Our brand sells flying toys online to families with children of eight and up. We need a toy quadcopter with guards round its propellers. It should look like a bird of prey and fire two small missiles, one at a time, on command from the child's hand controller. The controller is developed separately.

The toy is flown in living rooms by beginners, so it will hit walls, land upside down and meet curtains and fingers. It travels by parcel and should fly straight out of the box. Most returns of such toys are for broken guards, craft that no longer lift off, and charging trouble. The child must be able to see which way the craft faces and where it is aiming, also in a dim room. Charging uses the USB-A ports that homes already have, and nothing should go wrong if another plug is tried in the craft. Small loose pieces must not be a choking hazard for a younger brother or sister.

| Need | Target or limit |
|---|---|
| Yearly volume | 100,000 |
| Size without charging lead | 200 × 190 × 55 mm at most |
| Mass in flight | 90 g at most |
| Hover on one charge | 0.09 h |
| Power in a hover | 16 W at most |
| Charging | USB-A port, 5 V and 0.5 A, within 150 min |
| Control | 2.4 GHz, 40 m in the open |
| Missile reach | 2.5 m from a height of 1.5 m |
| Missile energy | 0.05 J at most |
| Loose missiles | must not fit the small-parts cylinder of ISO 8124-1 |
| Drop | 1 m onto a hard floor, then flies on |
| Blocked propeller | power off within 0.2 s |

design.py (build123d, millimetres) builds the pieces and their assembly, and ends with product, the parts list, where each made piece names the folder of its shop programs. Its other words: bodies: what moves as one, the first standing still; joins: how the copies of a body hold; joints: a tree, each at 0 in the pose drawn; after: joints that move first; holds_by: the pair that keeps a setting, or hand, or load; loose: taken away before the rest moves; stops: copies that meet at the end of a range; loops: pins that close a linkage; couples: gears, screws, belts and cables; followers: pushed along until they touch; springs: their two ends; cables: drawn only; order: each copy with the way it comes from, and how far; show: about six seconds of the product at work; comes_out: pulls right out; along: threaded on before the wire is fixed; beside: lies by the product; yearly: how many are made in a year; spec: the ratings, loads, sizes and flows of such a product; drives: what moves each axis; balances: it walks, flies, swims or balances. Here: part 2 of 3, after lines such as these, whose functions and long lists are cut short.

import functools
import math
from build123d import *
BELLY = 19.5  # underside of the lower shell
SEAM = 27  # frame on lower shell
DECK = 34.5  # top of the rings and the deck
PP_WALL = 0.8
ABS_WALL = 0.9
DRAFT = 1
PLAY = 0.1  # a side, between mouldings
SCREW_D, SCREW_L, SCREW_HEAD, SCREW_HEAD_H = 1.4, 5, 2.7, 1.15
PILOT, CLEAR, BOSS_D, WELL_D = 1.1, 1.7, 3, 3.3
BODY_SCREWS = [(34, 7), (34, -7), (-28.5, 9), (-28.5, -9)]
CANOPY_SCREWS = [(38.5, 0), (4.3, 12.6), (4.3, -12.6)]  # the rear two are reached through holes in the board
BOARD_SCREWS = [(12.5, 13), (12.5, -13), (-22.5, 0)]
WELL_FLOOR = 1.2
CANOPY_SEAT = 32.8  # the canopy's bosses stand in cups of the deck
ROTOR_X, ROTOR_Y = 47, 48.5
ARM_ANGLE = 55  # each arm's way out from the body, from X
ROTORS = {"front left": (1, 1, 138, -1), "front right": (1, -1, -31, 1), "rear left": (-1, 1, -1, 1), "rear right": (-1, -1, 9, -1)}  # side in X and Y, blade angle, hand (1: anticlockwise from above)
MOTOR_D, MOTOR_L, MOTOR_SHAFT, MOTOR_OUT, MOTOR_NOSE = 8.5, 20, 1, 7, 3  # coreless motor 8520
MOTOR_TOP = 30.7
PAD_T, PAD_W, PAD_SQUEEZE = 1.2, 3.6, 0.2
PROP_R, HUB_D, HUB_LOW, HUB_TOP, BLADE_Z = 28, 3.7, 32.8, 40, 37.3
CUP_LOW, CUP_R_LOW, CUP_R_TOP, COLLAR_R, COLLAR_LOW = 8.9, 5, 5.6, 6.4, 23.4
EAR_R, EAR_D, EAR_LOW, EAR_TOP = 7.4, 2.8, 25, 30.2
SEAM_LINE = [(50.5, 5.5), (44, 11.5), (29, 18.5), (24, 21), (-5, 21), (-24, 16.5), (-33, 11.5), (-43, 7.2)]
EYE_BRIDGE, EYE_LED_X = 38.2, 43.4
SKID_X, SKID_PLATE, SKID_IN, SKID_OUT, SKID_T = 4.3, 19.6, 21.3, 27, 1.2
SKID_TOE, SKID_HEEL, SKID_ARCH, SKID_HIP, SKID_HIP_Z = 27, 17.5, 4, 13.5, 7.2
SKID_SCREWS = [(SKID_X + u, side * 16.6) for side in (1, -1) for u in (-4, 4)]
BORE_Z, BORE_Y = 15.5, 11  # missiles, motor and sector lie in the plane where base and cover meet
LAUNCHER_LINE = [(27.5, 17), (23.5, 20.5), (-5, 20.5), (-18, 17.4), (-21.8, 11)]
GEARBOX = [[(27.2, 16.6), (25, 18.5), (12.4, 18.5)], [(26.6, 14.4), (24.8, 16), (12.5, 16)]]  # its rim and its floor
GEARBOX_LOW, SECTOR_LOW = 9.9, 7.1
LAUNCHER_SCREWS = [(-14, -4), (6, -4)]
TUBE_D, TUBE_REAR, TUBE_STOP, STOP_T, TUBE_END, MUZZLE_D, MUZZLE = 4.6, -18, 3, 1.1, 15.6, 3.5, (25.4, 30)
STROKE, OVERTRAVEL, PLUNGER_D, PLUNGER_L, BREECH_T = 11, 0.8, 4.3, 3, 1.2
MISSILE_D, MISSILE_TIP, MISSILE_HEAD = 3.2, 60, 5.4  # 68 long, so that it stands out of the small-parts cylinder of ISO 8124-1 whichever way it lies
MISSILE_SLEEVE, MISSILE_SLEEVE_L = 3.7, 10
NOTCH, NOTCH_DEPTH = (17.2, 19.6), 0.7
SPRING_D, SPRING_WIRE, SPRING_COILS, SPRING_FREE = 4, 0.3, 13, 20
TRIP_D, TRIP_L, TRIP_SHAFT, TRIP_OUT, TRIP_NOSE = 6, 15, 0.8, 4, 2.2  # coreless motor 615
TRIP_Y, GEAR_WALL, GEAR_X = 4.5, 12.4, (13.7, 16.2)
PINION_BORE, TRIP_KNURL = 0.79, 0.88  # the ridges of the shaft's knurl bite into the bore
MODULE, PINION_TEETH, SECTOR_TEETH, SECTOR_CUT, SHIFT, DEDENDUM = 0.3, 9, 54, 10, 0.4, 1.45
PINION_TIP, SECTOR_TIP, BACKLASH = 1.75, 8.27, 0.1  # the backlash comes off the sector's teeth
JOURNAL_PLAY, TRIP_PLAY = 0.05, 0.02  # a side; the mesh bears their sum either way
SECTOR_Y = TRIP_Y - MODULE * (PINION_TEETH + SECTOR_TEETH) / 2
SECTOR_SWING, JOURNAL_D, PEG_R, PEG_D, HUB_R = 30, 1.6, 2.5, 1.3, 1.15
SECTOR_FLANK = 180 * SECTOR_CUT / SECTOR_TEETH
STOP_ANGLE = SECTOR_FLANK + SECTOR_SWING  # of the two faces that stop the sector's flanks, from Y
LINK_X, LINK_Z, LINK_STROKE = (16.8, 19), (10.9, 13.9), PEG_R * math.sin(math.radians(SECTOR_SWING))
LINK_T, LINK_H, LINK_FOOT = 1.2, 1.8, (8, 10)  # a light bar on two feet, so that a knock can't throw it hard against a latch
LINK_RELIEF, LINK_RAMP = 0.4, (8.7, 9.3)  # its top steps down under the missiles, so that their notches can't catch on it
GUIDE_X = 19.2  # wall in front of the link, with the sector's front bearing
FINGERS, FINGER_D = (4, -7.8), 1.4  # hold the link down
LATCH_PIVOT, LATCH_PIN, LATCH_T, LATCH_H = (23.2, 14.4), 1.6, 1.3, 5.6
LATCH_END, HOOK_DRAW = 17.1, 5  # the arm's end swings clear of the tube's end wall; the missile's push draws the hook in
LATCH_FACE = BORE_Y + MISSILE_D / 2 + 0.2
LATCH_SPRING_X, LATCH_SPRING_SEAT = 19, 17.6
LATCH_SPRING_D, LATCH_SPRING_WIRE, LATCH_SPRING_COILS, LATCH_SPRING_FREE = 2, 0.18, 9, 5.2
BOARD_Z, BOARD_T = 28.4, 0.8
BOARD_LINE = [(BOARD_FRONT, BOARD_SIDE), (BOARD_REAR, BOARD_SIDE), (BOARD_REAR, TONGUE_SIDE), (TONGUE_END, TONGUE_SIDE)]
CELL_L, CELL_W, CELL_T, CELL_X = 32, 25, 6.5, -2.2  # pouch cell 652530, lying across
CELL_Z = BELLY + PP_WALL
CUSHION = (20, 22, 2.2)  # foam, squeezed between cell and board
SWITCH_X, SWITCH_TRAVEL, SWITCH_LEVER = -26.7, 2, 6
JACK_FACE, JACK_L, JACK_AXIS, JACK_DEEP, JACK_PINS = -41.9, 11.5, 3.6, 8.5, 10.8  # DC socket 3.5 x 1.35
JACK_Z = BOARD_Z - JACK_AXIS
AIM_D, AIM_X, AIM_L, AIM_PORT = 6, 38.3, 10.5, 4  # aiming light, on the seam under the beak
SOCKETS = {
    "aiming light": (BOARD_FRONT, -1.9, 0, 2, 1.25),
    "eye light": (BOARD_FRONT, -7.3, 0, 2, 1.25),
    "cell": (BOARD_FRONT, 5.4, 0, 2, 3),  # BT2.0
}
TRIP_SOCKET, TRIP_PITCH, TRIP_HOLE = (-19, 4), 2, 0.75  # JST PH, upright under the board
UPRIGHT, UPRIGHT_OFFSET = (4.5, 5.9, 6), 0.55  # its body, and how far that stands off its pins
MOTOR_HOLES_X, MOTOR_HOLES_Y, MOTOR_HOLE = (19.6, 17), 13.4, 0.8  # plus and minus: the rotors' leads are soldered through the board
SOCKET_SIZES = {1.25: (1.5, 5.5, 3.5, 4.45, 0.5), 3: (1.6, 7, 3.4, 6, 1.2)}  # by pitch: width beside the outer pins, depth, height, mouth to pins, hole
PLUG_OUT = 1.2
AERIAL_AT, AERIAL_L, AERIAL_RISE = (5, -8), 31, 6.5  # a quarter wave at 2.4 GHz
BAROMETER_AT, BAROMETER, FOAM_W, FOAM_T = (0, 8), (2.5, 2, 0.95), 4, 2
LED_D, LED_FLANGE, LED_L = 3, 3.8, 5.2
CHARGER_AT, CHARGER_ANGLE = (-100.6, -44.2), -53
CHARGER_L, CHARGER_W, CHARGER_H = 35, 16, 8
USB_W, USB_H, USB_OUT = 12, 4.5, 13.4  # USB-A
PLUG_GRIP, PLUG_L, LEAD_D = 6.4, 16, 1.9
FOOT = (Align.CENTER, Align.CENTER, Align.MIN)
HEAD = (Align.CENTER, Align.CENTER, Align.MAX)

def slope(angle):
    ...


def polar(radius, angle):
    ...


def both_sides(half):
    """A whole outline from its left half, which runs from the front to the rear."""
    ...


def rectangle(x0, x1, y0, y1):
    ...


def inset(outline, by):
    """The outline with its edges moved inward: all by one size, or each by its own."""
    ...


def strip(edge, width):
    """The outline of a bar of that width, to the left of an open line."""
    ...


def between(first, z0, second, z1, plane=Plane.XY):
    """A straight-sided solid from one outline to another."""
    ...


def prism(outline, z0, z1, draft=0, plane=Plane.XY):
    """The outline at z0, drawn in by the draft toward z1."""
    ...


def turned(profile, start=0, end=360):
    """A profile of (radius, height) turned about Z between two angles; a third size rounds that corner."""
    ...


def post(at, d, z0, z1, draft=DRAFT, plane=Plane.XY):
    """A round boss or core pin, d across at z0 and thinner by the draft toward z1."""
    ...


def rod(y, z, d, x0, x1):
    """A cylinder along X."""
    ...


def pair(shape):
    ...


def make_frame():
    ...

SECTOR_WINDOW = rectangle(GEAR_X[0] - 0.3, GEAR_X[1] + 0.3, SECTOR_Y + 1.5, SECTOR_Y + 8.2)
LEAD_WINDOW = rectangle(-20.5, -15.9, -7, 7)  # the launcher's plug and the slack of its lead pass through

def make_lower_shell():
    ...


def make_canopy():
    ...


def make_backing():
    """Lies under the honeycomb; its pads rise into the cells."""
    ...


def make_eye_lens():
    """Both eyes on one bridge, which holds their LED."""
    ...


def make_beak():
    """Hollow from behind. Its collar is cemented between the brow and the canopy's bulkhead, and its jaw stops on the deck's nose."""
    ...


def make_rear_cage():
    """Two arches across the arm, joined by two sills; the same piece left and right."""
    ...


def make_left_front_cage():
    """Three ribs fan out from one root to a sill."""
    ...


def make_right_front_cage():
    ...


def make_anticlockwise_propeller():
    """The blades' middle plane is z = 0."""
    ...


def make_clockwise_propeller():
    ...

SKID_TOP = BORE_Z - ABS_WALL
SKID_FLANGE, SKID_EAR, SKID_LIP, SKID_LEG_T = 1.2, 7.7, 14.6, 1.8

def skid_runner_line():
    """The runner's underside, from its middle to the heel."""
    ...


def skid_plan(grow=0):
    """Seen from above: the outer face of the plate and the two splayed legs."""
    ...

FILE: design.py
@functools.cache
def make_skid():
    """A loop of band whose legs run on behind a plate, up to the screwed flange; the same on both sides, drawn on the left about its middle."""
    whole = lambda half: [*((-u, z) for u, z in half[:0:-1]), *half[1:]]
    side = Plane.XZ.offset(-SKID_OUT)
    under = whole(skid_runner_line())
    runner = strip([(-SKID_TOE + 0.6, 0), *under, (SKID_TOE - 0.6, 0)], SKID_T + 0.1)
    knee = SKID_EAR - SKID_LEG_T - 0.1
    leg = strip([(knee, SKID_TOP - 0.5), (knee, SKID_HIP_Z), (SKID_HIP - 0.6, SKID_HIP_Z), (SKID_TOE - 0.5, 0.25)], SKID_LEG_T)
    inner = [(SKID_TOE + 2, SKID_IN), (SKID_TOE - 3, SKID_IN), (SKID_HIP, SKID_PLATE - 3.8), (1, SKID_PLATE - 3.8)]
    plate = whole([(0, 0), (SKID_HIP, SKID_HIP_Z), (SKID_HIP, SKID_TOP - 3), (SKID_HIP + 1.5, SKID_TOP)])
    with BuildPart() as skid:
        add(prism(leg, 0, SKID_OUT - SKID_PLATE + 4, 0.6, side) & prism([*skid_plan()[:3], (1, SKID_PLATE), *inner[::-1]], -1, SKID_TOP))
        mirror(about=Plane.YZ)
        add(prism(runner, 0, SKID_OUT - SKID_IN, 0.6, side))
        add(prism(plate, -SKID_PLATE, SKID_T - SKID_PLATE, plane=Plane.XZ))
        flange = rectangle(-SKID_EAR, SKID_EAR, SKID_TOP - SKID_FLANGE, SKID_TOP)
        add(between(inset(flange, [-0.025, 0, 0, 0]), SKID_T - SKID_PLATE, inset(flange, [0.025, 0.1, 0, 0.1]), -SKID_LIP, Plane.XZ))
        add([post((x - SKID_X, y), CLEAR, 0, SKID_TOP + 1, 0) for x, y in SKID_SCREWS[:2]], mode=Mode.SUBTRACT)
    return skid.part


# ---------------------------------------------------------------- Launcher

ROOF = BELLY - 1
TUBE_OUT = TUBE_D / 2 + ABS_WALL
GEARBOX_FLOOR = GEARBOX_LOW + ABS_WALL
TRIP_REAR = GEAR_WALL - TRIP_L


def launcher_bores():
    """Half of each lies in the base and half in the cover."""
    tubes = [rod(BORE_Y, BORE_Z, TUBE_D, TUBE_REAR, TUBE_STOP), rod(BORE_Y, BORE_Z, TUBE_D, TUBE_STOP + STOP_T, TUBE_END), rod(BORE_Y, BORE_Z, MUZZLE_D, TUBE_STOP, MUZZLE[1] + 1),
             post((LATCH_SPRING_X, BORE_Z), LATCH_SPRING_D + 0.3, -LATCH_SPRING_SEAT, -LATCH_FACE, 0, Plane.XZ)]
    return [*(half for tube in tubes for half in pair(tube)),
            rod(TRIP_Y, BORE_Z, TRIP_D + 2 * TRIP_PLAY, TRIP_REAR - PLAY, GEAR_WALL), rod(TRIP_Y, BORE_Z, TRIP_NOSE + 0.3, GEAR_WALL, GEAR_X[0]),
            rod(SECTOR_Y, BORE_Z, JOURNAL_D + 2 * JOURNAL_PLAY, GEAR_WALL - 1.1, GUIDE_X + 2)]


def launcher_walls(z0, z1):
    """What both halves have: the tubes' end walls, the muzzles' roots, the latch springs' seats and the sector's front bearing."""
    blocks = [rectangle(TUBE_END, TUBE_END + 1, BORE_Y - TUBE_OUT, BORE_Y + TUBE_OUT),
              rectangle(MUZZLE[0], GEARBOX[0][0][0] - 0.3, BORE_Y - 2.9, BORE_Y + 2.9),
              rectangle(LATCH_SPRING_X - 2, LATCH_SPRING_X + 2, LATCH_SPRING_SEAT - 0.9, LATCH_SPRING_SEAT + 1)]
    return [*(half for block in blocks for half in pair(prism(block, z0, z1, 0.6))), prism(rectangle(GUIDE_X, GUIDE_X + 1, SECTOR_Y - 2.2, SECTOR_Y + 2.2), z0, z1, 0.6)]


def muzzles(low, high):
    return [tube & prism(rectangle(0, 40, -20, 20), low, high) for tube in pair(rod(BORE_Y, BORE_Z, MUZZLE_D + 2, GEARBOX[0][0][0] - 0.4, MUZZLE[1]))]


def stop_y(z):
    """Where a flank of the sector lies at the end of its swing."""
    return SECTOR_Y + abs(z - BORE_Z) / slope(STOP_ANGLE)


def sector_opening():
    """Through the base's roof; its leaning end stops the sector."""
    (x0, _), (x1, _), (_, far), _ = SECTOR_WINDOW
    return between(rectangle(x0, x1, stop_y(ROOF - 0.05), far), ROOF - 0.05, rectangle(x0, x1, stop_y(BELLY), far), BELLY)


def launcher_openings():
    """Through the base's roof: for the sector, the lead, the belly's bosses and the latch pins, and one to lighten it."""
    x, y = LATCH_PIVOT
    return [sector_opening(), *(prism(window, ROOF - 0.05, BELLY + 1) for window in (LEAD_WINDOW, rectangle(-11.5, -2, -7, 7))),
            *pair(prism(rectangle(SKID_SCREWS[0][0] - BOSS_D / 2 - PLAY, SKID_SCREWS[1][0] + BOSS_D / 2 + PLAY, SKID_SCREWS[0][1] - BOSS_D / 2 - PLAY, SKID_SCREWS[0][1] + BOSS_D / 2 + PLAY), ROOF - 0.05, BELLY + 1)),
            *pair(post((x, y), LATCH_PIN + PLAY, ROOF - 0.05, BELLY + 1, 0))]


@functools.cache
def make_launcher_base():
    outline, inner = both_sides(LAUNCHER_LINE), BORE_Y - TUBE_OUT
    rib = lambda *corners: prism(rectangle(*corners), ROOF, BORE_Z, 0.6)
    with BuildPart() as base:
        add(prism(outline, BORE_Z, BELLY, DRAFT))
        add(prism(inset(outline, ABS_WALL + 0.1), BORE_Z, ROOF, DRAFT), mode=Mode.SUBTRACT)
        for side in (1, -1):  # the tubes' sides
            add(pair(rib(TUBE_REAR - 0.5, TUBE_END + 0.5, *sorted(BORE_Y + side * (TUBE_D / 2 + step) for step in (-0.1, 1)))))
        add(pair(prism(rectangle(TUBE_REAR - 0.5, TUBE_END + 0.5, BORE_Y - 0.5, BORE_Y + 0.5), BORE_Z + 2, ROOF)))
        add(pair(rib(TUBE_REAR - BREECH_T, TUBE_REAR + 0.2, BORE_Y - TUBE_OUT, BORE_Y + TUBE_OUT)))
        add(pair(rib(TUBE_STOP - 0.05, TUBE_STOP + STOP_T + 0.05, BORE_Y - TUBE_OUT + 0.3, BORE_Y + TUBE_OUT - 0.3)))  # stops the plunger
        add(launcher_walls(ROOF, BORE_Z))
        add(pair(rib(LATCH_SPRING_X - 0.5, LATCH_SPRING_X + 0.5, LATCH_SPRING_SEAT, LAUNCHER_LINE[1][1] - 0.5)))
        add(rib(GEAR_WALL - 0.05, GEAR_WALL + 1.05, -inner - 0.3, inner + 0.3))
        add(rib(GEAR_WALL - 2, GEAR_WALL + 0.3, -inner - 0.3, SECTOR_Y + 1.9))
        add([rib(x, x + 1, TRIP_Y - TRIP_D / 2 - 1, inner + 0.3) for x in (TRIP_REAR + 2, GEAR_WALL - 3.5)])  # the motor's cradle
        add(muzzles(BORE_Z, BELLY))
        add([post(at, BOSS_D, ROOF, BORE_Z) for at in LAUNCHER_SCREWS])
        add([post((sum(LINK_X) / 2, y), FINGER_D, LINK_Z[1] + 0.15, ROOF, -0.6) for y in FINGERS])
        add(launcher_bores(), mode=Mode.SUBTRACT)
        add([post(at, PILOT, BORE_Z, BELLY - 0.6, 0) for at in LAUNCHER_SCREWS], mode=Mode.SUBTRACT)
        add(launcher_openings(), mode=Mode.SUBTRACT)
    return base.part


LAUNCHER_PAD = BORE_Z - 2.1


def gearbox(wall=0):
    """The cover's tub for gears, link and latches, with a pit whose leaning end stops the sector; with a wall, the room in it."""
    rim, floor = (inset(both_sides(half), wall * 1.08) for half in GEARBOX)
    top, low, behind = GEARBOX_LOW + 1, SECTOR_LOW + wall, (ABS_WALL - wall) / math.sin(math.radians(STOP_ANGLE))
    side = lambda z: wall + (top - z) * slope(DRAFT)
    pit = lambda z: rectangle(GEAR_WALL + 0.15 + side(z), GEAR_X[1] + 1.25 - side(z), stop_y(z) - behind, SECTOR_Y + 8.2 - side(z))
    return between(floor, GEARBOX_LOW + wall, rim, BORE_Z) + between(pit(top), top, pit(low), low)


@functools.cache
def make_launcher_cover():
    x, y = LATCH_PIVOT
    with BuildPart() as cover:
        add(prism(inset(both_sides(LAUNCHER_LINE), 0.1), SKID_TOP, BORE_Z))
        add(pair(rod(BORE_Y, BORE_Z, 2 * TUBE_OUT, TUBE_REAR - BREECH_T, GEAR_WALL + 0.5)))
        add(rod(TRIP_Y, BORE_Z, TRIP_D + 2 * ABS_WALL, TRIP_REAR - 1, GEAR_WALL + 0.5))
        add(prism(rectangle(GEAR_WALL - 2, GEAR_WALL + 0.5, -BORE_Y + 2, SECTOR_Y + 1.9), BORE_Z - 1.8, SKID_TOP))
        add([post(at, BOSS_D + 0.6, SKID_TOP, LAUNCHER_PAD) for at in LAUNCHER_SCREWS])
        add(prism(rectangle(-30, 40, -30, 30), BORE_Z, SEAM), mode=Mode.SUBTRACT)
        add(gearbox())
        add(gearbox(ABS_WALL), mode=Mode.SUBTRACT)
        inside = [*launcher_walls(GEARBOX_FLOOR - 0.3, BORE_Z), *pair(post((x, y), LATCH_PIN + 1.2, GEARBOX_FLOOR - 0.3, BORE_Z - LATCH_H / 2 - PLAY)),
                  *pair(prism(rectangle(GEAR_WALL + 0.4, TUBE_END + 0.4, BORE_Y - TUBE_OUT, BORE_Y + TUBE_OUT), GEARBOX_FLOOR - 0.3, BORE_Z, 0.6)),
                  prism(rectangle(GUIDE_X, GUIDE_X + ABS_WALL, 0.01 - LATCH_FACE, LATCH_FACE - 0.01), GEARBOX_FLOOR - 0.3, LINK_Z[1] + 0.1)]  # guides the link, and the latches rest on its ends
        add([wall & gearbox(ABS_WALL / 3) for wall in inside])
        add(pair(post((x, y), LATCH_PIN, BORE_Z - LATCH_H / 2 - 0.5, BELLY - 0.2, 0.5)))
        add(muzzles(GEARBOX_LOW, BORE_Z))
        add(launcher_bores(), mode=Mode.SUBTRACT)
        add([post(at, CLEAR, SECTOR_LOW, BORE_Z, 0) for at in (*LAUNCHER_SCREWS, *SKID_SCREWS)], mode=Mode.SUBTRACT)
    return cover.part


def gear_outline(teeth, shift, tip, numbers, close=None, backlash=0):
    """Involute teeth of 20 degrees; tooth 0 lies on +X. close: corners that shut a sector."""
    pitch = MODULE * teeth / 2
    base, root = pitch * math.cos(math.radians(20)), pitch + MODULE * (shift - DEDENDUM)
    involute = lambda r: math.degrees(math.tan(a := math.acos(min(base / r, 1))) - a)
    half = math.degrees((MODULE * (math.pi / 2 + 2 * shift * slope(20)) - backlash) / 2 / pitch) + involute(pitch)
    start = max(base, root + 0.03)
    with BuildSketch() as gear:
        with BuildLine():
            for k in numbers:
                middle = 360 * k / teeth
                for side in (-1, 1):
                    Spline(*[polar(r, middle + side * (half - involute(r))) for r in (start + (tip - start) * i / 3 for i in range(4))])
                    Line(polar(root, middle + side * half), polar(start, middle + side * (half - involute(start))))
                Line(*[polar(tip, middle + side * (half - involute(tip))) for side in (-1, 1)])
                if not close or k != numbers[-1]:
                    Line(polar(root, middle + half), polar(root, middle + 360 / teeth - half))
            if close:
                Polyline(polar(root, 360 * numbers[-1] / teeth + half), *close, polar(root, 360 * numbers[0] / teeth - half))
        make_face()
    return gear.sketch


PINION_L = GEAR_WALL + TRIP_OUT - GEAR_X[0] + 0.1


@functools.cache
def make_pinion():
    with BuildPart() as pinion:
        extrude(gear_outline(PINION_TEETH, SHIFT, PINION_TIP, range(PINION_TEETH)), amount=PINION_L, dir=(0, 0, 1))
        bore = PINION_BORE / 2
        add(turned([(0, 0), (bore + 0.15, 0), (bore, 0.3), (bore, PINION_L), (0, PINION_L)]), mode=Mode.SUBTRACT)
    return pinion.part


@functools.cache
def make_sector():
    """Along its pivot Z, from the teeth's rear face; the teeth lie toward +X and the peg toward -Y."""
    width, numbers = GEAR_X[1] - GEAR_X[0] - 0.1, [k - (SECTOR_CUT - 1) / 2 for k in range(SECTOR_CUT)]
    rear, front, root = -0.15, GUIDE_X - GEAR_X[0] - 0.15, MODULE * (SECTOR_TEETH / 2 - SHIFT - DEDENDUM)
    with BuildPart() as sector:
        extrude(gear_outline(SECTOR_TEETH, -SHIFT, SECTOR_TIP, numbers, [polar(root, SECTOR_FLANK), (0, 0), polar(root, -SECTOR_FLANK)], BACKLASH), amount=width, dir=(0, 0, 1))
        with BuildSketch():
            SlotCenterPoint((0, -PEG_R / 2), (0, 0), 2.2)
        extrude(amount=width)
        add(turned([(0, -2.2), (JOURNAL_D / 2, -2.2), (JOURNAL_D / 2, rear), (HUB_R + 0.05, rear), (HUB_R + 0.05, width), (HUB_R, front), (JOURNAL_D / 2, front), (JOURNAL_D / 2, front + 1.5), (0, front + 1.5)]))
        add(post((0, -PEG_R), PEG_D, width, front - 0.3, 0))
    return sector.part


@functools.cache
def make_link():
    """Along Y, its thickness along X; an open slot takes the sector's peg."""
    low, high = LINK_Z
    end, slot = LATCH_FACE - PLAY, PEG_D / 2 + PLAY
    with BuildPart() as link:
        for outline in (rectangle(-end, end, high - LINK_H, high), rectangle(SECTOR_Y - 2, SECTOR_Y + 2, low + 0.2, high)):
            add(prism(outline, LINK_X[0], LINK_X[0] + LINK_T, plane=Plane.YZ))
        add(pair(prism(rectangle(*LINK_FOOT, low, high), *LINK_X, plane=Plane.YZ)))
        add(rod(SECTOR_Y, BORE_Z - PEG_R, 2 * slot, *LINK_X), mode=Mode.SUBTRACT)
        add(prism(rectangle(SECTOR_Y - slot, SECTOR_Y + slot, BORE_Z - PEG_R, high), *LINK_X, plane=Plane.YZ), mode=Mode.SUBTRACT)
        add(pair(prism([(LINK_RAMP[0], high), (LINK_RAMP[1], high - LINK_RELIEF), (end, high - LINK_RELIEF), (end, high)], *LINK_X, plane=Plane.YZ)), mode=Mode.SUBTRACT)
        add(pair(prism([(LINK_X[0] + 0.9, end), (LINK_X[1], end - 0.6), (LINK_X[1], end)], low, high)), mode=Mode.SUBTRACT)
    return link.part


@functools.cache
def make_latch():
    """About its pivot, as it lies on the left; turned over, it serves on the right."""
    x, y = LATCH_PIVOT
    face, tip = LATCH_FACE - y, BORE_Y + MISSILE_D / 2 - NOTCH_DEPTH + PLAY - y
    rim = BORE_Y + MISSILE_D / 2 - y
    reach = math.hypot(NOTCH[0] + 0.02 - x, rim)  # the hook's back winds about the pivot, and grows by the draw toward its tip
    back = lambda across: (-math.sqrt((reach + (rim - across) * slope(HOOK_DRAW))**2 - across**2), across)
    with BuildPart() as latch:
        with BuildSketch():
            Polygon(*rectangle(LATCH_END - x, 0, face, face + LATCH_T), align=None)
            Circle(-face)
        extrude(amount=LATCH_H / 2, both=True)
        with BuildSketch():
            with BuildLine():
                arc = ThreePointArc(back(face + 0.2), back((face + tip) / 2), back(tip))
                Polyline(arc @ 1, (back(tip)[0] + 0.5, tip), (NOTCH[1] - x, face), (NOTCH[1] - x, face + 0.2), arc @ 0)
            make_face()
        extrude(amount=1, both=True)
        add(post((LATCH_SPRING_X - x, 0), LATCH_SPRING_D - 0.6, -face - 0.5, -face - LATCH_T - 0.8, 0, Plane.XZ))
        Hole(LATCH_PIN / 2 + PLAY)
    return latch.part


MISSILE_TAIL = TUBE_STOP - STROKE
SPRING_L = MISSILE_TAIL - PLUNGER_L - TUBE_REAR
LATCH_SPRING_L = LATCH_SPRING_SEAT - LATCH_FACE - LATCH_T


@functools.cache
def make_plunger():
    """Along Z, its face at z = 0; the spigot holds the spring's end, and the stem meets the breech before the spring is solid."""
    spigot, end = SPRING_D / 2 - SPRING_WIRE - 0.15, OVERTRAVEL - SPRING_L - PLUNGER_L
    with BuildPart() as plunger:
        add(turned([(0, 0), (PLUNGER_D / 2 - 0.05, 0), (PLUNGER_D / 2, -PLUNGER_L), (spigot, -PLUNGER_L), (1.2, -PLUNGER_L - 2), (1, end), (0, end)]))
    return plunger.part


@functools.cache
def make_missile():
    """Along Z from its tail: a lead-in, the latch's notch, a sleeve and a broad blunt head."""
    length, r, head = MISSILE_TIP - MISSILE_TAIL, MISSILE_D / 2, MISSILE_HEAD / 2
    rear, front = (x - MISSILE_TAIL for x in NOTCH)
    neck, sleeve = length - MISSILE_SLEEVE_L, MISSILE_SLEEVE / 2
    with BuildPart() as missile:
        add(turned([(0, 0), (r - 0.7, 0), (r, 1.5), (r, rear), (r - NOTCH_DEPTH, rear), (r - NOTCH_DEPTH, front - 1), (r, front + 0.2),
                    (r, neck), (sleeve, neck + 0.3), (sleeve, length - 4.4), (head, length - 3), (head, length), (0, length)]))
        fillet(missile.edges().group_by(Axis.Z)[-1], 2)
    return missile.part


def coil(outer, wire, length):
    with BuildPart() as spring:
        Cylinder(outer / 2, length, align=FOOT)
        Cylinder(outer / 2 - wire, length, align=FOOT, mode=Mode.SUBTRACT)
    return spring.part


def make_launch_spring():
    return coil(SPRING_D, SPRING_WIRE, SPRING_L)


def make_latch_spring():
    return coil(LATCH_SPRING_D, LATCH_SPRING_WIRE, LATCH_SPRING_L)


# ---------------------------------------------------------------- Pads and the board

def make_motor_pad():
    """Lies on the outer side of the cup, so that the motor's leads stay free."""
    with BuildPart() as pad:
        with BuildSketch() as outline:
            Circle(MOTOR_D / 2 - 0.1)
            with Locations((MOTOR_D / 2 - 0.1 - PAD_W, 0)):
                Rectangle(MOTOR_D, MOTOR_D, align=(Align.MIN, Align.CENTER), mode=Mode.INTERSECT)
            fillet([v for v in outline.vertices() if abs(v.Y) > 1], 0.6)
        extrude(amount=PAD_T)
    return pad.part


def soft_pad(length, width, thickness):
    with BuildPart() as pad:
        with BuildSketch():
            RectangleRounded(length, width, 0.8)
        extrude(amount=thickness)
    return pad.part


def make_cell_cushion():
    return soft_pad(*CUSHION)


def make_barometer_foam():
    """Open-cell, against the rotors' wash; a dot of glue holds it clear of the sensor's port."""
    return soft_pad(FOAM_W, FOAM_W, FOAM_T)


def socket_pins(name):
    x, y, way, ways, pitch = SOCKETS[name]
    return [(x - polar(SOCKET_SIZES[pitch][3], way)[0], y + (k - (ways - 1) / 2) * pitch) for k in range(ways)]


def motor_holes(name):
    ahead, left = ROTORS[name][:2]
    return [(ahead * x, left * MOTOR_HOLES_Y) for x in MOTOR_HOLES_X]


TRIP_PINS = [(TRIP_SOCKET[0], TRIP_SOCKET[1] + side * TRIP_PITCH / 2) for side in (-1, 1)]
SWITCH_PINS = [(SWITCH_X, y) for y in (-2.5, 0, 2.5)]
JACK_X = JACK_FACE + JACK_PINS
JACK_SLOTS = [((JACK_X, 0), 90), ((JACK_X - 5, 0), 90), ((JACK_X - 2.5, 3.3), 0)]  # centre pin, sleeve, break contact
JACK_SLOT, SWITCH_HOLE, AERIAL_HOLE, BOARD_HOLE, DRIVER_HOLE, BOARD_CORNER = (2, 0.8), 0.9, 0.9, 1.7, 3.4, 1


@functools.cache
def make_flight_board():
    with BuildPart() as board:
        with BuildSketch() as outline:
            Polygon(*both_sides(BOARD_LINE), align=None)
            fillet(outline.vertices(), BOARD_CORNER)
            holes = [(BOARD_SCREWS, BOARD_HOLE), (CANOPY_SCREWS[1:], DRIVER_HOLE), (SWITCH_PINS, SWITCH_HOLE), ([AERIAL_AT], AERIAL_HOLE), (TRIP_PINS, TRIP_HOLE),
                     *((motor_holes(name), MOTOR_HOLE) for name in ROTORS), *((socket_pins(name), SOCKET_SIZES[socket[4]][4]) for name, socket in SOCKETS.items())]
            for spots, d in holes:
                with Locations(*spots):
                    Circle(d / 2, mode=Mode.SUBTRACT)
            for at, angle in JACK_SLOTS:
                with Locations(at):
                    SlotOverall(*JACK_SLOT, rotation=angle, mode=Mode.SUBTRACT)
        extrude(amount=BOARD_T)
    return board.part


# ---------------------------------------------------------------- Bought parts

def motor_can(d, length, shaft, nose):
    """The front face lies on z = 0."""
    with BuildPart() as can:
        Cylinder(d / 2, length, align=HEAD)
        fillet(can.edges().group_by(Axis.Z)[-1], 0.6)
        Cylinder(nose / 2, 0.5, align=FOOT)
        with Locations((0, 0, 0.5)):
            Hole(shaft / 2 + 0.03, length - 1.5)
    return can.part


def motor_shaft(length, shaft, out, knurl=0):
    with BuildPart() as spindle:
        with Locations((0, 0, out)):
            Cylinder(shaft / 2, out + length - 3, align=HEAD)
        chamfer(spindle.edges().group_by(Axis.Z)[-1], 0.1)
        if knurl:
            with BuildSketch(Plane.XY.offset(out - 0.4)):
                RegularPolygon(knurl / 2, 6)
            extrude(amount=-2)
    return spindle.part


def make_screw():
    with BuildPart() as screw:
        add(turned([(0, -SCREW_L), (0.15, -SCREW_L), (SCREW_D / 2, 1.1 - SCREW_L), (SCREW_D / 2, 0), (SCREW_HEAD / 2, 0), (SCREW_HEAD / 2, 0.65), (0.95, SCREW_HEAD_H), (0, SCREW_HEAD_H)]))
        with Locations((0, 0, SCREW_HEAD_H)):
            for turn in (0, 90):
                Box(1.5, 0.35, 0.6, rotation=(0, 0, turn), align=HEAD, mode=Mode.SUBTRACT)
    return screw.part


def make_cell():
    """The pouch, with its protection board and thermistor under tape at the end toward -Y."""
    with BuildPart() as cell:
        with Locations((0, 2, 0)):
            Box(CELL_W, CELL_L - 4, CELL_T, align=FOOT)
        fillet(cell.edges().filter_by(Axis.Y), 1.8)
        with Locations((0, 2 - CELL_L / 2, CELL_T / 2)):
            Box(CELL_W - 4, 4, 4.4)
        fillet(cell.faces().sort_by(Axis.Y)[0].edges(), 0.5)
    return cell.part


def make_led():
    with BuildPart() as led:
        Cylinder(LED_D / 2, LED_L, align=FOOT)
        fillet(led.edges().group_by(Axis.Z)[-1], LED_D / 2 - 0.05)
        Cylinder(LED_FLANGE / 2, 1, align=FOOT)
        with Locations((0, 1.27), (0, -1.27)):
            Box(0.5, 0.5, 1.5, align=HEAD)
    return led.part


def make_aiming_light():
    """Along Z from its rear: a brass barrel with the lens sunk in its front, and two solder pins."""
    with BuildPart() as module:
        Cylinder(AIM_D / 2, AIM_L, align=FOOT)
        with Locations((0, 0, AIM_L)):
            Hole(1.5, 1)
        with Locations((1, 0), (-1, 0)):
            Box(0.5, 0.5, 1.5, align=HEAD)
    return module.part


def socket_room(ways, pitch):
    """Width, depth and height of the room that a plug fills."""
    side, depth, height = SOCKET_SIZES[pitch][:3]
    return (ways - 1) * pitch + 2 * side - 1, depth * 0.55, height - 1


def socket(ways, pitch):
    """Lies on the board with its mouth at x = 0, toward +X; a slot in its roof keys the plug."""
    side, depth, height, back, hole = SOCKET_SIZES[pitch]
    wide, deep, high = socket_room(ways, pitch)
    with BuildPart() as body:
        Box(depth, wide + 1, height, align=(Align.MAX, Align.CENTER, Align.MIN))
        with Locations((0, 0, height / 2)):
            Box(2 * deep, wide, high, mode=Mode.SUBTRACT)
        with Locations((0, 0, height)):
            Box(2 * deep - 1, 1, 1.2, mode=Mode.SUBTRACT)
        with Locations(*[(-back, (k - (ways - 1) / 2) * pitch) for k in range(ways)]):
            Cylinder(hole / 2 - 0.04, 2, align=HEAD)
    return body.part


def plug(ways, pitch):
    """As it sits in its socket, about the middle of the mouth."""
    wide, deep, high = socket_room(ways, pitch)
    with BuildPart() as body:
        with Locations((PLUG_OUT, 0)):
            Box(deep + PLUG_OUT, wide + 0.04, high, align=(Align.MAX, Align.CENTER, Align.CENTER))
            Box(0.7, wide + 0.8, high, align=(Align.MAX, Align.CENTER, Align.CENTER))
        with Locations((0, 0, high / 2)):
            Box(deep - 1, 0.9, 0.45, align=(Align.MAX, Align.CENTER, Align.MIN))
    return body.part


UPRIGHT_ROOM, UPRIGHT_OUT = (3.3, 4.7, 4.6), 1.8


def make_upright_socket():
    """Stands on the board, its mouth toward +Z; a slot in one wall keys the plug."""
    thick, _, high = UPRIGHT
    with BuildPart() as body:
        with Locations((UPRIGHT_OFFSET, 0, high)):
            Box(*UPRIGHT, align=HEAD)
            Box(*UPRIGHT_ROOM, align=HEAD, mode=Mode.SUBTRACT)
            Box(thick / 2, 1, UPRIGHT_ROOM[2] - 1, align=(Align.MAX, Align.CENTER, Align.MAX), mode=Mode.SUBTRACT)
        with Locations((0, TRIP_PITCH / 2), (0, -TRIP_PITCH / 2)):
            Cylinder(TRIP_HOLE / 2 - 0.04, 2.6, align=HEAD)
    return body.part


def make_upright_plug():
    """As it sits in its socket."""
    thick, wide, deep = UPRIGHT_ROOM
    with BuildPart() as body:
        with Locations((UPRIGHT_OFFSET, 0, UPRIGHT[2] + UPRIGHT_OUT)):
            Box(thick, wide + 0.04, deep + UPRIGHT_OUT, align=HEAD)
            Box(thick, UPRIGHT[1] - 0.1, 0.8, align=HEAD)
            Box(thick / 2 + 0.5, 0.9, deep, align=(Align.MAX, Align.CENTER, Align.MAX))
    return body.part


def make_switch_body():
    with BuildPart() as body:
        Box(8.1, 3.3, 3.5, align=FOOT)
        with Locations((0, 0, 0.8)):
            Box(8.5, 3.7, 2.7, align=FOOT)
        with Locations((0, 0, 3.5)):
            Box(2.2 + SWITCH_TRAVEL, 1.7, 2, mode=Mode.SUBTRACT)
        with Locations(*[(y, 0) for _, y in SWITCH_PINS]):
            Box(0.6, 0.4, 3.2, align=HEAD)
    return body.part


def make_switch_lever():
    """Switched off: it stands over the pin that the board leaves open."""
    with BuildPart() as lever:
        with Locations((SWITCH_TRAVEL / 2, 0, 2.55)):
            Box(2, 1.5, SWITCH_LEVER + 0.95, align=FOOT)
    return lever.part


JACK_W, JACK_H = 6.4, 6.5


def make_charge_socket():
    """On the board at z = 0; the centre pin's terminal is the origin, and the plug enters from -Y."""
    with BuildPart() as body:
        with Locations((0, -JACK_PINS, 0)):
            Box(JACK_W, 2.5, JACK_H, align=(Align.CENTER, Align.MIN, Align.MIN))
            Box(JACK_W, JACK_L, JACK_AXIS, align=(Align.CENTER, Align.MIN, Align.MIN))
        add(post((0, JACK_AXIS), 5.2, JACK_PINS - JACK_L, JACK_PINS - 1, 0, Plane.XZ))
        add(post((0, JACK_AXIS), 3.9, JACK_PINS - JACK_DEEP, JACK_PINS, 0, Plane.XZ), mode=Mode.SUBTRACT)
        add(post((0, JACK_AXIS), 1.3, JACK_PINS - JACK_DEEP, JACK_PINS - 1, 0, Plane.XZ))
        with Locations((0, 0), (0, -5)):
            Box(1.6, 0.3, 3, align=HEAD)
        with Locations((3.3, -2.5, 0)):
            Box(0.3, 1.6, 6)
    return body.part


def make_barometer():
    with BuildPart() as case:
        Box(*BAROMETER, align=FOOT)
        with Locations((0.7, 0.4, BAROMETER[2])):
            Hole(0.15, 0.3)
    return case.part


def make_aerial():
    with BuildPart() as wire:
        with BuildLine(Plane.XZ):
            FilletPolyline((0, -BOARD_T), (0, AERIAL_RISE), (AERIAL_L - AERIAL_RISE, AERIAL_RISE), radius=2.5)
        with BuildSketch(Plane.XY.offset(-BOARD_T)):
            Circle(AERIAL_HOLE / 2 - 0.04)
        sweep()
    return wire.part


def charger_half(side):
    """Along X, its front at x = 0 and its seam at z = 0; the top has a shallow field for the label."""
    with BuildPart() as half:
        with BuildSketch(Plane.XZ) as outline:
            Rectangle(CHARGER_L, CHARGER_H, align=(Align.MAX, Align.CENTER))
            fillet(outline.vertices().group_by(Axis.X)[0], CHARGER_H / 2 - 0.05)
        extrude(amount=CHARGER_W / 2, both=True)
        chamfer([e for e in half.edges() if abs((e @ 0.5).Y) > CHARGER_W / 2 - 0.01 and (e @ 0.5).X < -1], 0.7)
        Box(1, USB_W + 2, USB_H + 1.5, align=(Align.MIN, Align.CENTER, Align.CENTER))
        Box(12, USB_W, USB_H, mode=Mode.SUBTRACT)
        add(rod(0, 0, 4, -CHARGER_L - 1, 2 - CHARGER_L), mode=Mode.SUBTRACT)
        with BuildSketch(Plane.XY.offset(CHARGER_H / 2)):
            with Locations((-14.6, 0)):
                RectangleRounded(16.4, 10.2, 1.6)
        extrude(amount=-0.25, mode=Mode.SUBTRACT)
        split(bisect_by=Plane.XY, keep=Keep.TOP if side > 0 else Keep.BOTTOM)
    return half.part


def make_usb_shell():
    with BuildPart() as shell:
        with BuildSketch(Plane.YZ.offset(-6)):
            RectangleRounded(USB_W, USB_H, 0.5)
            Rectangle(USB_W - 0.6, USB_H - 0.6, mode=Mode.SUBTRACT)
        extrude(amount=USB_OUT + 6)
        with Locations((USB_OUT - 6.2, 2.6), (USB_OUT - 6.2, -2.6)):
            Box(2, 2.3, 2 * USB_H, mode=Mode.SUBTRACT)
    return shell.part


def make_usb_insert():
    with BuildPart() as insert:
        add(prism(rectangle(-6, USB_OUT - 0.3, 0.3 - USB_W / 2, USB_W / 2 - 0.3), 0.3 - USB_H / 2, USB_H / 2 - 0.3))
        add(prism(rectangle(USB_OUT - 9, USB_OUT, -USB_W, USB_W), -USB_H, 0), mode=Mode.SUBTRACT)
    return insert.part


RELIEF_L = 6.6


def make_strain_relief():
    """Along Z, out of the case."""
    ribs_out = [(0.4, 3.2), (2.6, 2.9), (4.8, 2.2)]
    with BuildPart() as relief:
        add(turned([(0, -2), (2, -2), (2, 0), (1.4, RELIEF_L), (0, RELIEF_L)]))
        add([post((0, 0), 2 * r, z, z + 1.3, 6) for z, r in ribs_out])
    return relief.part


def make_plug_grip():
    """Along Z, away from the tail: fine rings, then a slotted strain relief."""
    r = PLUG_GRIP / 2
    with BuildPart() as grip:
        add(turned([(0, 0), (r - 0.4, 0), (r, 0.4), (r, 6), (r - 0.3, PLUG_L - 0.5), (r - 0.8, PLUG_L), (0, PLUG_L)]))
        for z, width, floor in ((5.6, 0.3, r - 0.25), (6.6, 0.3, r - 0.25), (9.6, 0.8, r - 0.7), (12.8, 1.1, r - 1.3)):
            add(turned(rectangle(floor, r + 1, z, z + width)), mode=Mode.SUBTRACT)
    return grip.part

def make_plug_barrel():
    with BuildPart() as barrel:
        Cylinder(1.75, 9.5, align=HEAD)
        add(post((0, 0), 1.35, -9.5, -1, 0), mode=Mode.SUBTRACT)
    return barrel.part


# ---------------------------------------------------------------- Places

def along_x(x, y, z, way=1):
    """Lays a piece's Z along X, and its X along Y."""
    return Plane(origin=(x, y, z), x_dir=(0, 1, 0), z_dir=(way, 0, 0)).location


def from_below(at, z):
    return Location((*at, z), (180, 0, 0))


def rotor_place(name, z, turn=0):
    ahead, left = ROTORS[name][:2]
    return Location((ahead * ROTOR_X, left * ROTOR_Y, z), (0, 0, turn))


def outward(name):
    """The way from the body out along an arm, from X."""
    ahead, left = ROTORS[name][:2]
    return left * (ARM_ANGLE if ahead > 0 else 180 - ARM_ANGLE)


def on_arm(name, inward, z, aside=0):
    """A point on an arm, so far in from its rotor."""
    return tuple((rotor_place(name, z, outward(name)) * Pos(-inward, aside)).position)


def propeller_place(name):
    return rotor_place(name, BLADE_Z, ROTORS[name][2])


BOARD_TOP = BOARD_Z + BOARD_T


def socket_place(name, mouth=False):
    x, y, way, _, pitch = SOCKETS[name]
    return Location((x, y, BOARD_TOP + mouth * SOCKET_SIZES[pitch][2] / 2), (0, 0, way))


SMALL_SOCKETS = [name for name in SOCKETS if name != "cell"]
UPRIGHT_PLACE = from_below(TRIP_SOCKET, BOARD_Z)
UNDER_BOARD = lambda x: Plane(origin=(x, 0, BOARD_Z), x_dir=(0, 1, 0), z_dir=(0, 0, -1)).location
TAIL_END = SEAM_LINE[-1][0] - PLAY
CHARGER_PLACE = Location((*CHARGER_AT, CHARGER_H / 2), (0, 0, CHARGER_ANGLE))
SCREWS = {  # where the heads bear
    "canopy": [from_below(at, CANOPY_SEAT - PP_WALL) for at in CANOPY_SCREWS],
    "board": [from_below(at, BOARD_Z) for at in BOARD_SCREWS],
    "shell": [*(from_below(at, SEAM - WELL_FLOOR) for at in BODY_SCREWS), *(from_below(on_arm(name, -EAR_R, 0)[:2], COLLAR_LOW) for name in ROTORS)],
    "launcher": [from_below(at, LAUNCHER_PAD) for at in LAUNCHER_SCREWS],
    "skids": [from_below(at, SKID_TOP - SKID_FLANGE) for at in SKID_SCREWS],
}
SIDES = {"left": 1, "right": -1}
HANDS = {word: [name for name in ROTORS if ROTORS[name][3] == hand] for word, hand in (("Clockwise", -1), ("Anticlockwise", 1))}

if __name__ == "__main__":
    can, shaft = motor_can(MOTOR_D, MOTOR_L, MOTOR_SHAFT, MOTOR_NOSE), motor_shaft(MOTOR_L, MOTOR_SHAFT, MOTOR_OUT)
    screw, pad, small_socket, small_plug = make_screw(), make_motor_pad(), socket(2, 1.25), plug(2, 1.25)
    launch_spring, latch_spring = make_launch_spring(), make_latch_spring()
    assembly = Compound(children=[
        Location() * make_frame(),  # Frame-1
        Location() * make_lower_shell(),  # Lower shell-1
        Location() * make_canopy(),  # Canopy-1
        Location() * make_backing(),  # Honeycomb backing-1
        Location() * make_eye_lens(),  # Eye lens-1
        Location() * make_beak(),  # Beak-1
        rotor_place("front left", 0) * make_left_front_cage(),  # Left front cage-1
        rotor_place("front right", 0) * make_right_front_cage(),  # Right front cage-1
        *[rotor_place(name, 0, outward(name) + 90) * make_rear_cage() for name in ("rear left", "rear right")],  # Rear cage
        propeller_place("front left") * make_clockwise_propeller(),  # Front left propeller-1
        propeller_place("front right") * make_anticlockwise_propeller(),  # Front right propeller-1
        propeller_place("rear left") * make_anticlockwise_propeller(),  # Rear left propeller-1
        propeller_place("rear right") * make_clockwise_propeller(),  # Rear right propeller-1
        *[rotor_place(name, MOTOR_TOP) * can for name in HANDS["Clockwise"]],  # Clockwise rotor motor can
        *[rotor_place(name, MOTOR_TOP) * shaft for name in HANDS["Clockwise"]],  # Clockwise rotor motor shaft
        *[rotor_place(name, MOTOR_TOP) * can for name in HANDS["Anticlockwise"]],  # Anticlockwise rotor motor can
        *[rotor_place(name, MOTOR_TOP) * shaft for name in HANDS["Anticlockwise"]],  # Anticlockwise rotor motor shaft
        *[rotor_place(name, MOTOR_TOP - MOTOR_L - PAD_T + PAD_SQUEEZE, outward(name)) * pad for name in ROTORS],  # Motor pad
        *[Location((SKID_X, 0, 0), (0, 0, turn)) * make_skid() for turn in (0, 180)],  # Skid
        Location() * make_launcher_base(),  # Launcher base-1
        Location() * make_launcher_cover(),  # Launcher cover-1
        along_x(GEAR_WALL, TRIP_Y, BORE_Z) * motor_can(TRIP_D, TRIP_L, TRIP_SHAFT, TRIP_NOSE),  # Launcher motor can-1
        along_x(GEAR_WALL, TRIP_Y, BORE_Z) * motor_shaft(TRIP_L, TRIP_SHAFT, TRIP_OUT, TRIP_KNURL),  # Launcher motor shaft-1
        along_x(GEAR_X[0] - 0.1, TRIP_Y, BORE_Z) * Rot(0, 0, 180 / PINION_TEETH) * make_pinion(),  # Pinion-1
        along_x(GEAR_X[0], SECTOR_Y, BORE_Z) * make_sector(),  # Sector gear-1
        Location() * make_link(),  # Release link-1
        *[Location((LATCH_PIVOT[0], side * LATCH_PIVOT[1], BORE_Z), (90 - 90 * side, 0, 0)) * make_latch() for side in SIDES.values()],  # Latch
        *[Location((LATCH_SPRING_X, side * LATCH_SPRING_SEAT, BORE_Z), (90 * side, 0, 0)) * latch_spring for side in SIDES.values()],  # Latch spring
        *[along_x(TUBE_REAR, side * BORE_Y, BORE_Z) * launch_spring for side in SIDES.values()],  # Launch spring
        *[along_x(MISSILE_TAIL, side * BORE_Y, BORE_Z) * make_plunger() for side in SIDES.values()],  # Plunger
        *[along_x(MISSILE_TAIL, side * BORE_Y, BORE_Z) * make_missile() for side in SIDES.values()],  # Missile
        Pos(0, 0, BOARD_Z) * make_flight_board(),  # Flight board-1
        *[socket_place(name) * small_socket for name in SMALL_SOCKETS],  # Lead socket
        UPRIGHT_PLACE * make_upright_socket(),  # Launcher socket-1
        UPRIGHT_PLACE * make_upright_plug(),  # Launcher plug-1
        *[socket_place(name, True) * small_plug for name in SMALL_SOCKETS],  # Lead plug
        socket_place("cell") * socket(2, 3),  # Battery socket-1
        socket_place("cell", True) * plug(2, 3),  # Battery plug-1
        UNDER_BOARD(SWITCH_X) * make_switch_body(),  # Power switch body-1
        UNDER_BOARD(SWITCH_X) * make_switch_lever(),  # Power switch lever-1
        UNDER_BOARD(JACK_X) * make_charge_socket(),  # Charge socket-1
        Pos(*AERIAL_AT, BOARD_TOP) * make_aerial(),  # Aerial-1
        Pos(*BAROMETER_AT, BOARD_TOP) * make_barometer(),  # Barometer-1
        Pos(*BAROMETER_AT, BOARD_TOP + BAROMETER[2]) * make_barometer_foam(),  # Barometer foam-1
        Pos(CELL_X, 0, CELL_Z) * make_cell(),  # Battery cell-1
        Pos(CELL_X, 0, CELL_Z + CELL_T) * make_cell_cushion(),  # Battery cushion-1
        Pos(EYE_LED_X, 0, EYE_BRIDGE - 1) * make_led(),  # Eye LED-1
        along_x(AIM_X, 0, SEAM) * make_aiming_light(),  # Aiming light-1
        *[place * screw for places in SCREWS.values() for place in places],  # Screw
        CHARGER_PLACE * charger_half(1),  # Charger top-1
        CHARGER_PLACE * charger_half(-1),  # Charger bottom-1
        CHARGER_PLACE * make_usb_shell(),  # Charger USB shell-1
        CHARGER_PLACE * make_usb_insert(),  # Charger USB insert-1
        CHARGER_PLACE * along_x(-CHARGER_L, 0, 0, -1) * make_strain_relief(),  # Charger strain relief-1
        along_x(TAIL_END, 0, JACK_Z, -1) * make_plug_grip(),  # Charge plug grip-1
        along_x(TAIL_END, 0, JACK_Z, -1) * make_plug_barrel(),  # Charge plug barrel-1
    ])


# ---------------------------------------------------------------- Product

BLUE, NAVY, ORANGE, BLACK = "#2496f2 plastic", "#232a5e plastic", "#fb7a30 plastic", "black plastic"
UP, DOWN, AHEAD, BACK = [0, 0, 1], [0, 0, -1], [1, 0, 0], [-1, 0, 0]
ROTOR_MOTORS = {word: f"coreless motor 8.5 x 20, shaft 1 x 7, 3.7 V, 42000 rpm, {word.lower()}, {colours} leads" for word, colours in zip(HANDS, ("red and blue", "white and black"))}
TRIP_MOTOR = "coreless motor 6 x 15, knurled shaft 0.8, 3.7 V, 48000 rpm, 2 ohm"
CELL = "lithium polymer pouch cell 652530, 3.7 V, 0.4 Ah, 30C, with a protection board whose thermistor allows charging from 0 to 45 C"
SWITCH = "slide switch SPDT, 8.5 x 3.7, 2 mm travel, lever 6"
JACK = "DC barrel socket 3.5 x 1.35, for boards, 12 V 1 A"
CHARGER = "USB-A charging lead for one lithium cell, 5 V in, 4.2 V 0.3 A out"
CHARGE_PLUG = "DC barrel plug 3.5 x 1.35, moulded on the charging lead"


def made(folder, material, finish, **more):
    return {"folder": folder, "material": material, "finish": finish, **more}


def bought(name, material, finish, grams):
    return {"bought": name, "material": material, "finish": finish, "grams": grams}


def copies(name, count):
    return [f"{name}-{k + 1}" for k in range(count)]


def screws(where):
    first = sum(len(places) for places in list(SCREWS.values())[:list(SCREWS).index(where)])
    return [f"Screw-{first + k + 1}" for k in range(len(SCREWS[where]))]


def put(names, way, travel, **more):
    return {"put": [names] if isinstance(names, str) else names, "from": way, "travel": travel, **more}


def lead(d, colour, points):
    """A wire through (point, direction) on the craft."""
    return {"d": d, "finish": f"{colour} plastic", "through": [["craft", list(at), list(way)] for at, way in points]}


def into_plug(name, aside):
    place = socket_place(name, True)
    return tuple((place * Pos(PLUG_OUT, aside)).position), (*polar(-1, SOCKETS[name][2]), 0)


def motor_lead(name, side):
    """Out under the can, up the gusset, along the arm, and up into its hole in the board; side 1 is plus."""
    ahead, left, _, hand = ROTORS[name]
    way = lambda inward, up: (*polar(-inward, outward(name)), up)
    rear, aside = MOTOR_TOP - MOTOR_L, -side * ahead * left * 0.42
    run = [(0.6, rear, 1, -0.8), (1.8, rear - 0.5, 1, 0), (3.9, rear - 0.5, 1, 0), (4.7, rear + 0.2, 0, 1), (4.85, 16, 0.1, 1), (6.8, 21.5, 0.6, 1), (11.5, 25.2, 1, 0.3), (22, 26, 1, 0), (38, 25.3, 1, 0)]
    x, y = motor_holes(name)[side < 0]
    colour = {(1, 1): "white", (1, -1): "black", (-1, 1): "red", (-1, -1): "blue"}[hand, side]
    under = ((x + ahead * 2.6, y + left * (1 - 0.4 * side), 25.3), (-ahead, -0.35 * left, 0))
    return lead(0.8, colour, [*((on_arm(name, s, z, aside), way(ds, dz)) for s, z, ds, dz in run), under, ((x, y, BOARD_Z), UP)])


def cell_lead(side):
    """22 AWG: forward from the protection board, across the nose, and up round the flight board's edge."""
    end, heading = into_plug("cell", 1.5 * side)
    start = (CELL_X + CELL_W / 2 - 2, 2 - CELL_L / 2 + 0.9 * side, CELL_Z + CELL_T / 2 - 0.6)
    loop = [((17 - side, -9 + 0.5 * side, 23), (1, 0.8, 0)), ((end[0] + 1, end[1] - 7.4, 22.4), (1, 0.3, 0)), ((end[0] + 5.8, end[1] - 3.4, 26.6), (0, 0.65, 0.75))]
    return lead(1.6, "red" if side > 0 else "black", [(start, AHEAD), *loop, (end, heading)])


def aiming_lead(side):
    end, heading = into_plug("aiming light", side * 0.625)
    return lead(0.6, "red" if side > 0 else "black", [((AIM_X - 1.5, side, SEAM), BACK), ((29.5, end[1], end[2] - 0.5), (-1, -0.1, 0.3)), (end, heading)])


def eye_lead(side):
    """Over the deck, past the canopy's front boss, and down through the deck's window."""
    y = -3.2 + side * 0.4
    return lead(0.6, "red" if side > 0 else "black", [((EYE_LED_X, side * 1.27, EYE_BRIDGE - 2.4), (-0.5, -1, -0.1)), ((CANOPY_SCREWS[0][0], y, DECK + 1), BACK), ((31.5, y - 0.4, DECK + 0.2), (-1, -0.3, -0.5)), into_plug("eye light", side * 0.625)])


def trip_lead(side):
    """Back from the motor, and up through the belly's floor in a loop, so that the lower shell lies beside the frame while it is plugged."""
    (x, y), z, aside = TRIP_PINS[side > 0], BORE_Z + 1.2, side * 0.35
    loop = [((-10, 0.5 + aside, z), (-1, -0.3, 0)), ((-16.6 - aside, -2.5, z), (-0.3, -1, 0)), ((-17.2 - aside, -6, BELLY + 0.5), UP), ((-18 - aside, -3.3, 26), (0, 1, 0)),
            ((x - aside, -0.6, BELLY + 1), DOWN), ((x - aside, (y - 0.6) / 2, z), (0, 1, 0))]
    return lead(0.8, "red" if side > 0 else "blue", [((TRIP_REAR, TRIP_Y + side * 0.625, z), BACK), *loop, ((x, y, BOARD_Z - UPRIGHT[2] - UPRIGHT_OUT), UP)])


def charging_lead():
    low = LEAD_D / 2
    line = [(-72, 3, 23), (-87, 12, 14.5), (-94, 27, 7), (-101, 36, 2.5), (-107, 33, low), (-113, 21, low), (-123, 12.5, low), (-137, 19, low), (-145, 24, low), (-143, 33, low), (-141, 45, low), (-147, 57, low),
            (-162, 68, low), (-178, 100, low), (-165, 140, low), (-135, 156, low), (-115, 148, low), (-100, 126, low), (-100, 108, low), (-105, 85, low), (-106, 63, low), (-104, 49, 2), (-111, 37, 3.5), (-122, 28, 3.5), (-130, 16, 3.2), (-131, 4, 3.6)]
    start, end = (TAIL_END - PLUG_L, 0, JACK_Z), tuple((CHARGER_PLACE * Pos(-CHARGER_L - RELIEF_L, 0)).position)
    every = [start, *line, end]
    ways = [[b - a for a, b in zip(before, after)] for before, after in zip(every, every[2:])]
    ways = [[dx, dy, dz * (at[2] > low)] for (dx, dy, dz), at in zip(ways, line)]
    return {"d": LEAD_D, "finish": "black rubber", "through": [["charge plug", list(start), BACK], *(["craft" if k else "charge plug", list(at), way] for k, (at, way) in enumerate(zip(line, ways))), ["craft", list(end), [*polar(1, CHARGER_ANGLE), 0]]]}


ROTOR_RPM, TRIP_RATIO = 28000, SECTOR_TEETH / PINION_TEETH
PROPELLERS = {name: f"{name.capitalize()} propeller-1" for name in ROTORS}
MOTORS = {name: [f"{word} rotor motor {part}-{k}" for part in ("can", "shaft")] for word, names in HANDS.items() for k, name in enumerate(names, 1)}
CHARGER_PARTS = ["Charger top-1", "Charger bottom-1", "Charger USB shell-1", "Charger USB insert-1", "Charger strain relief-1"]
CAGES = ["Left front cage-1", "Right front cage-1", *copies("Rear cage", 2)]
spin = lambda turns: {f"{name} rotor": hand * 360 * turns for name, (*_, hand) in ROTORS.items()}

product = {
    "name": "Toy quadcopter drone with prop guards and missile launcher",
    "yearly": 100000,
    "balances": True,
    "pieces": {
        "Frame": made("frame", "PP", BLUE),
        "Lower shell": made("lower_shell", "PP", NAVY),
        "Canopy": made("canopy", "ABS", BLUE),
        "Honeycomb backing": made("backing", "ABS", NAVY),
        "Eye lens": made("eye_lens", "PC", "#4d8f28 plastic"),
        "Beak": made("beak", "ABS", NAVY),
        "Left front cage": made("left_front_cage", "PP", ORANGE),
        "Right front cage": made("right_front_cage", "PP", ORANGE),
        "Rear cage": made("rear_cage", "PP", ORANGE),
        "Front left propeller": made("clockwise_propeller", "PP", ORANGE),
        "Front right propeller": made("anticlockwise_propeller", "PP", ORANGE),
        "Rear left propeller": made("anticlockwise_propeller", "PP", NAVY),
        "Rear right propeller": made("clockwise_propeller", "PP", NAVY),
        "Skid": made("skid", "PP", NAVY),
        "Launcher base": made("launcher_base", "ABS", NAVY),
        "Launcher cover": made("launcher_cover", "ABS", NAVY),
        "Pinion": made("pinion", "acetal (POM)", "white plastic"),
        "Sector gear": made("sector", "acetal (POM)", "white plastic"),
        "Release link": made("link", "acetal (POM)", "white plastic"),
        "Latch": made("latch", "acetal (POM)", "white plastic"),
        "Plunger": made("plunger", "acetal (POM)", "white plastic"),
        "Missile": made("missile", "PP", "#f8461c plastic"),
        "Launch spring": made("launch_spring", "spring steel", "steel"),
        "Latch spring": made("latch_spring", "spring steel", "steel"),
        "Motor pad": made("motor_pad", "rubber", "black rubber"),
        "Battery cushion": made("cell_cushion", "foam", "black foam"),
        "Barometer foam": made("barometer_foam", "foam", "black foam"),
        "Flight board": made("flight_board", "FR4", "green"),
        **{f"{word} rotor motor can": bought(motor, "steel, nickel plated", "nickel", 4.85) for word, motor in ROTOR_MOTORS.items()},
        **{f"{word} rotor motor shaft": bought(motor, "stainless steel", "steel", 0.15) for word, motor in ROTOR_MOTORS.items()},
        "Launcher motor can": bought(TRIP_MOTOR, "steel, nickel plated", "nickel", 1.72),
        "Launcher motor shaft": bought(TRIP_MOTOR, "stainless steel", "steel", 0.07),
        "Battery cell": bought(CELL, "foil pouch, lithium polymer", "silver foil", 10),
        "Lead socket": bought("wire-to-board socket, 1.25 mm pitch, 2 ways, 1 A, right angle", "PA6", "white plastic", 0.07),
        "Lead plug": bought("crimped plug, 1.25 mm pitch, 2 ways, 1 A, keyed", "PA6", "white plastic", 0.04),
        "Launcher socket": bought("wire-to-board socket JST PH, 2 mm pitch, 2 ways, 2 A, upright", "PA6", "white plastic", 0.12),
        "Launcher plug": bought("crimped plug JST PH, 2 mm pitch, 2 ways, 2 A, keyed", "PA6", "white plastic", 0.1),
        "Battery socket": bought("BT2.0 battery socket, 2 ways, 9 A (15 A in bursts), right angle", "PA6", "white plastic", 0.2),
        "Battery plug": bought("BT2.0 battery plug, 2 ways, 9 A (15 A in bursts), keyed", "PA6", "white plastic", 0.15),
        "Power switch body": bought(SWITCH, "zinc steel", "zinc steel", 0.24),
        "Power switch lever": bought(SWITCH, "pom", BLACK, 0.04),
        "Charge socket": bought(JACK, "pbt, brass contacts", BLACK, 0.57),
        "Barometer": bought("air pressure sensor BMP280, LGA 2.5 x 2", "steel lid on laminate", "steel", 0.01),
        "Aerial": bought("wire aerial, 2.4 GHz, 31 mm", "tinned copper in PVC", "white plastic", 0.05),
        "Eye LED": bought("LED 3 mm, green, 2.1 V 10 mA, leads cropped", "epoxy", "clear", 0.08),
        "Aiming light": bought("red dot laser module 6 x 10.5, class 1, 650 nm, 2.6 to 5 V, 20 mA", "brass", "brass", 0.9),
        "Screw": {"bought": f"TAPPING {SCREW_D}x{SCREW_L}"},
        "Charger top": bought(CHARGER, "ABS", BLACK, 1.1),
        "Charger bottom": bought(CHARGER, "ABS", BLACK, 1.9),
        "Charger USB shell": bought(CHARGER, "steel, nickel plated", "nickel", 1.4),
        "Charger USB insert": bought(CHARGER, "pbt", "white plastic", 0.8),
        "Charger strain relief": bought(CHARGER, "PVC", "black rubber", 0.15),
        "Charge plug grip": bought(CHARGE_PLUG, "PVC", "black rubber", 0.6),
        "Charge plug barrel": bought(CHARGE_PLUG, "brass, nickel-plated", "nickel", 0.35),
    },
    "bodies": {
        "craft": ["Frame-1"],
        **{f"{name} rotor": [MOTORS[name][1], PROPELLERS[name]] for name in ROTORS},
        "pinion": ["Launcher motor shaft-1", "Pinion-1"],
        "sector": ["Sector gear-1"],
        "link": ["Release link-1"],
        **{f"{name} {part.lower()}": [f"{part}-{k}"] for k, name in enumerate(SIDES, 1) for part in ("Latch", "Plunger", "Missile")},
        "switch lever": ["Power switch lever-1"],
        "charge plug": ["Charge plug grip-1", "Charge plug barrel-1"],
    },
    "joins": [
        *([PROPELLERS[name], MOTORS[name][1], "press"] for name in ROTORS),
        *([MOTORS[name][0], "Frame-1", "press"] for name in ROTORS),
        *([cage, "Frame-1", "snap"] for cage in CAGES),
        ["Pinion-1", "Launcher motor shaft-1", "press"],
        ["Launcher motor can-1", "Launcher cover-1", "glue"],
        ["Honeycomb backing-1", "Canopy-1", "glue"],
        ["Eye lens-1", "Canopy-1", "glue"],
        ["Eye LED-1", "Eye lens-1", "glue"],
        ["Beak-1", "Canopy-1", "glue"],
        ["Battery cushion-1", "Battery cell-1", "glue"],
        *([f"Motor pad-{k}", MOTORS[name][0], "glue"] for k, name in enumerate(ROTORS, 1)),
        ["Barometer foam-1", "Barometer-1", "glue"],
        *([part, "Flight board-1", "solder"] for part in (*copies("Lead socket", 2), "Launcher socket-1", "Battery socket-1", "Power switch body-1", "Charge socket-1", "Aerial-1", "Barometer-1")),
        *([male, female, "press"] for male, female in zip((*copies("Lead plug", 2), "Launcher plug-1", "Battery plug-1"), (*copies("Lead socket", 2), "Launcher socket-1", "Battery socket-1"))),
    ],
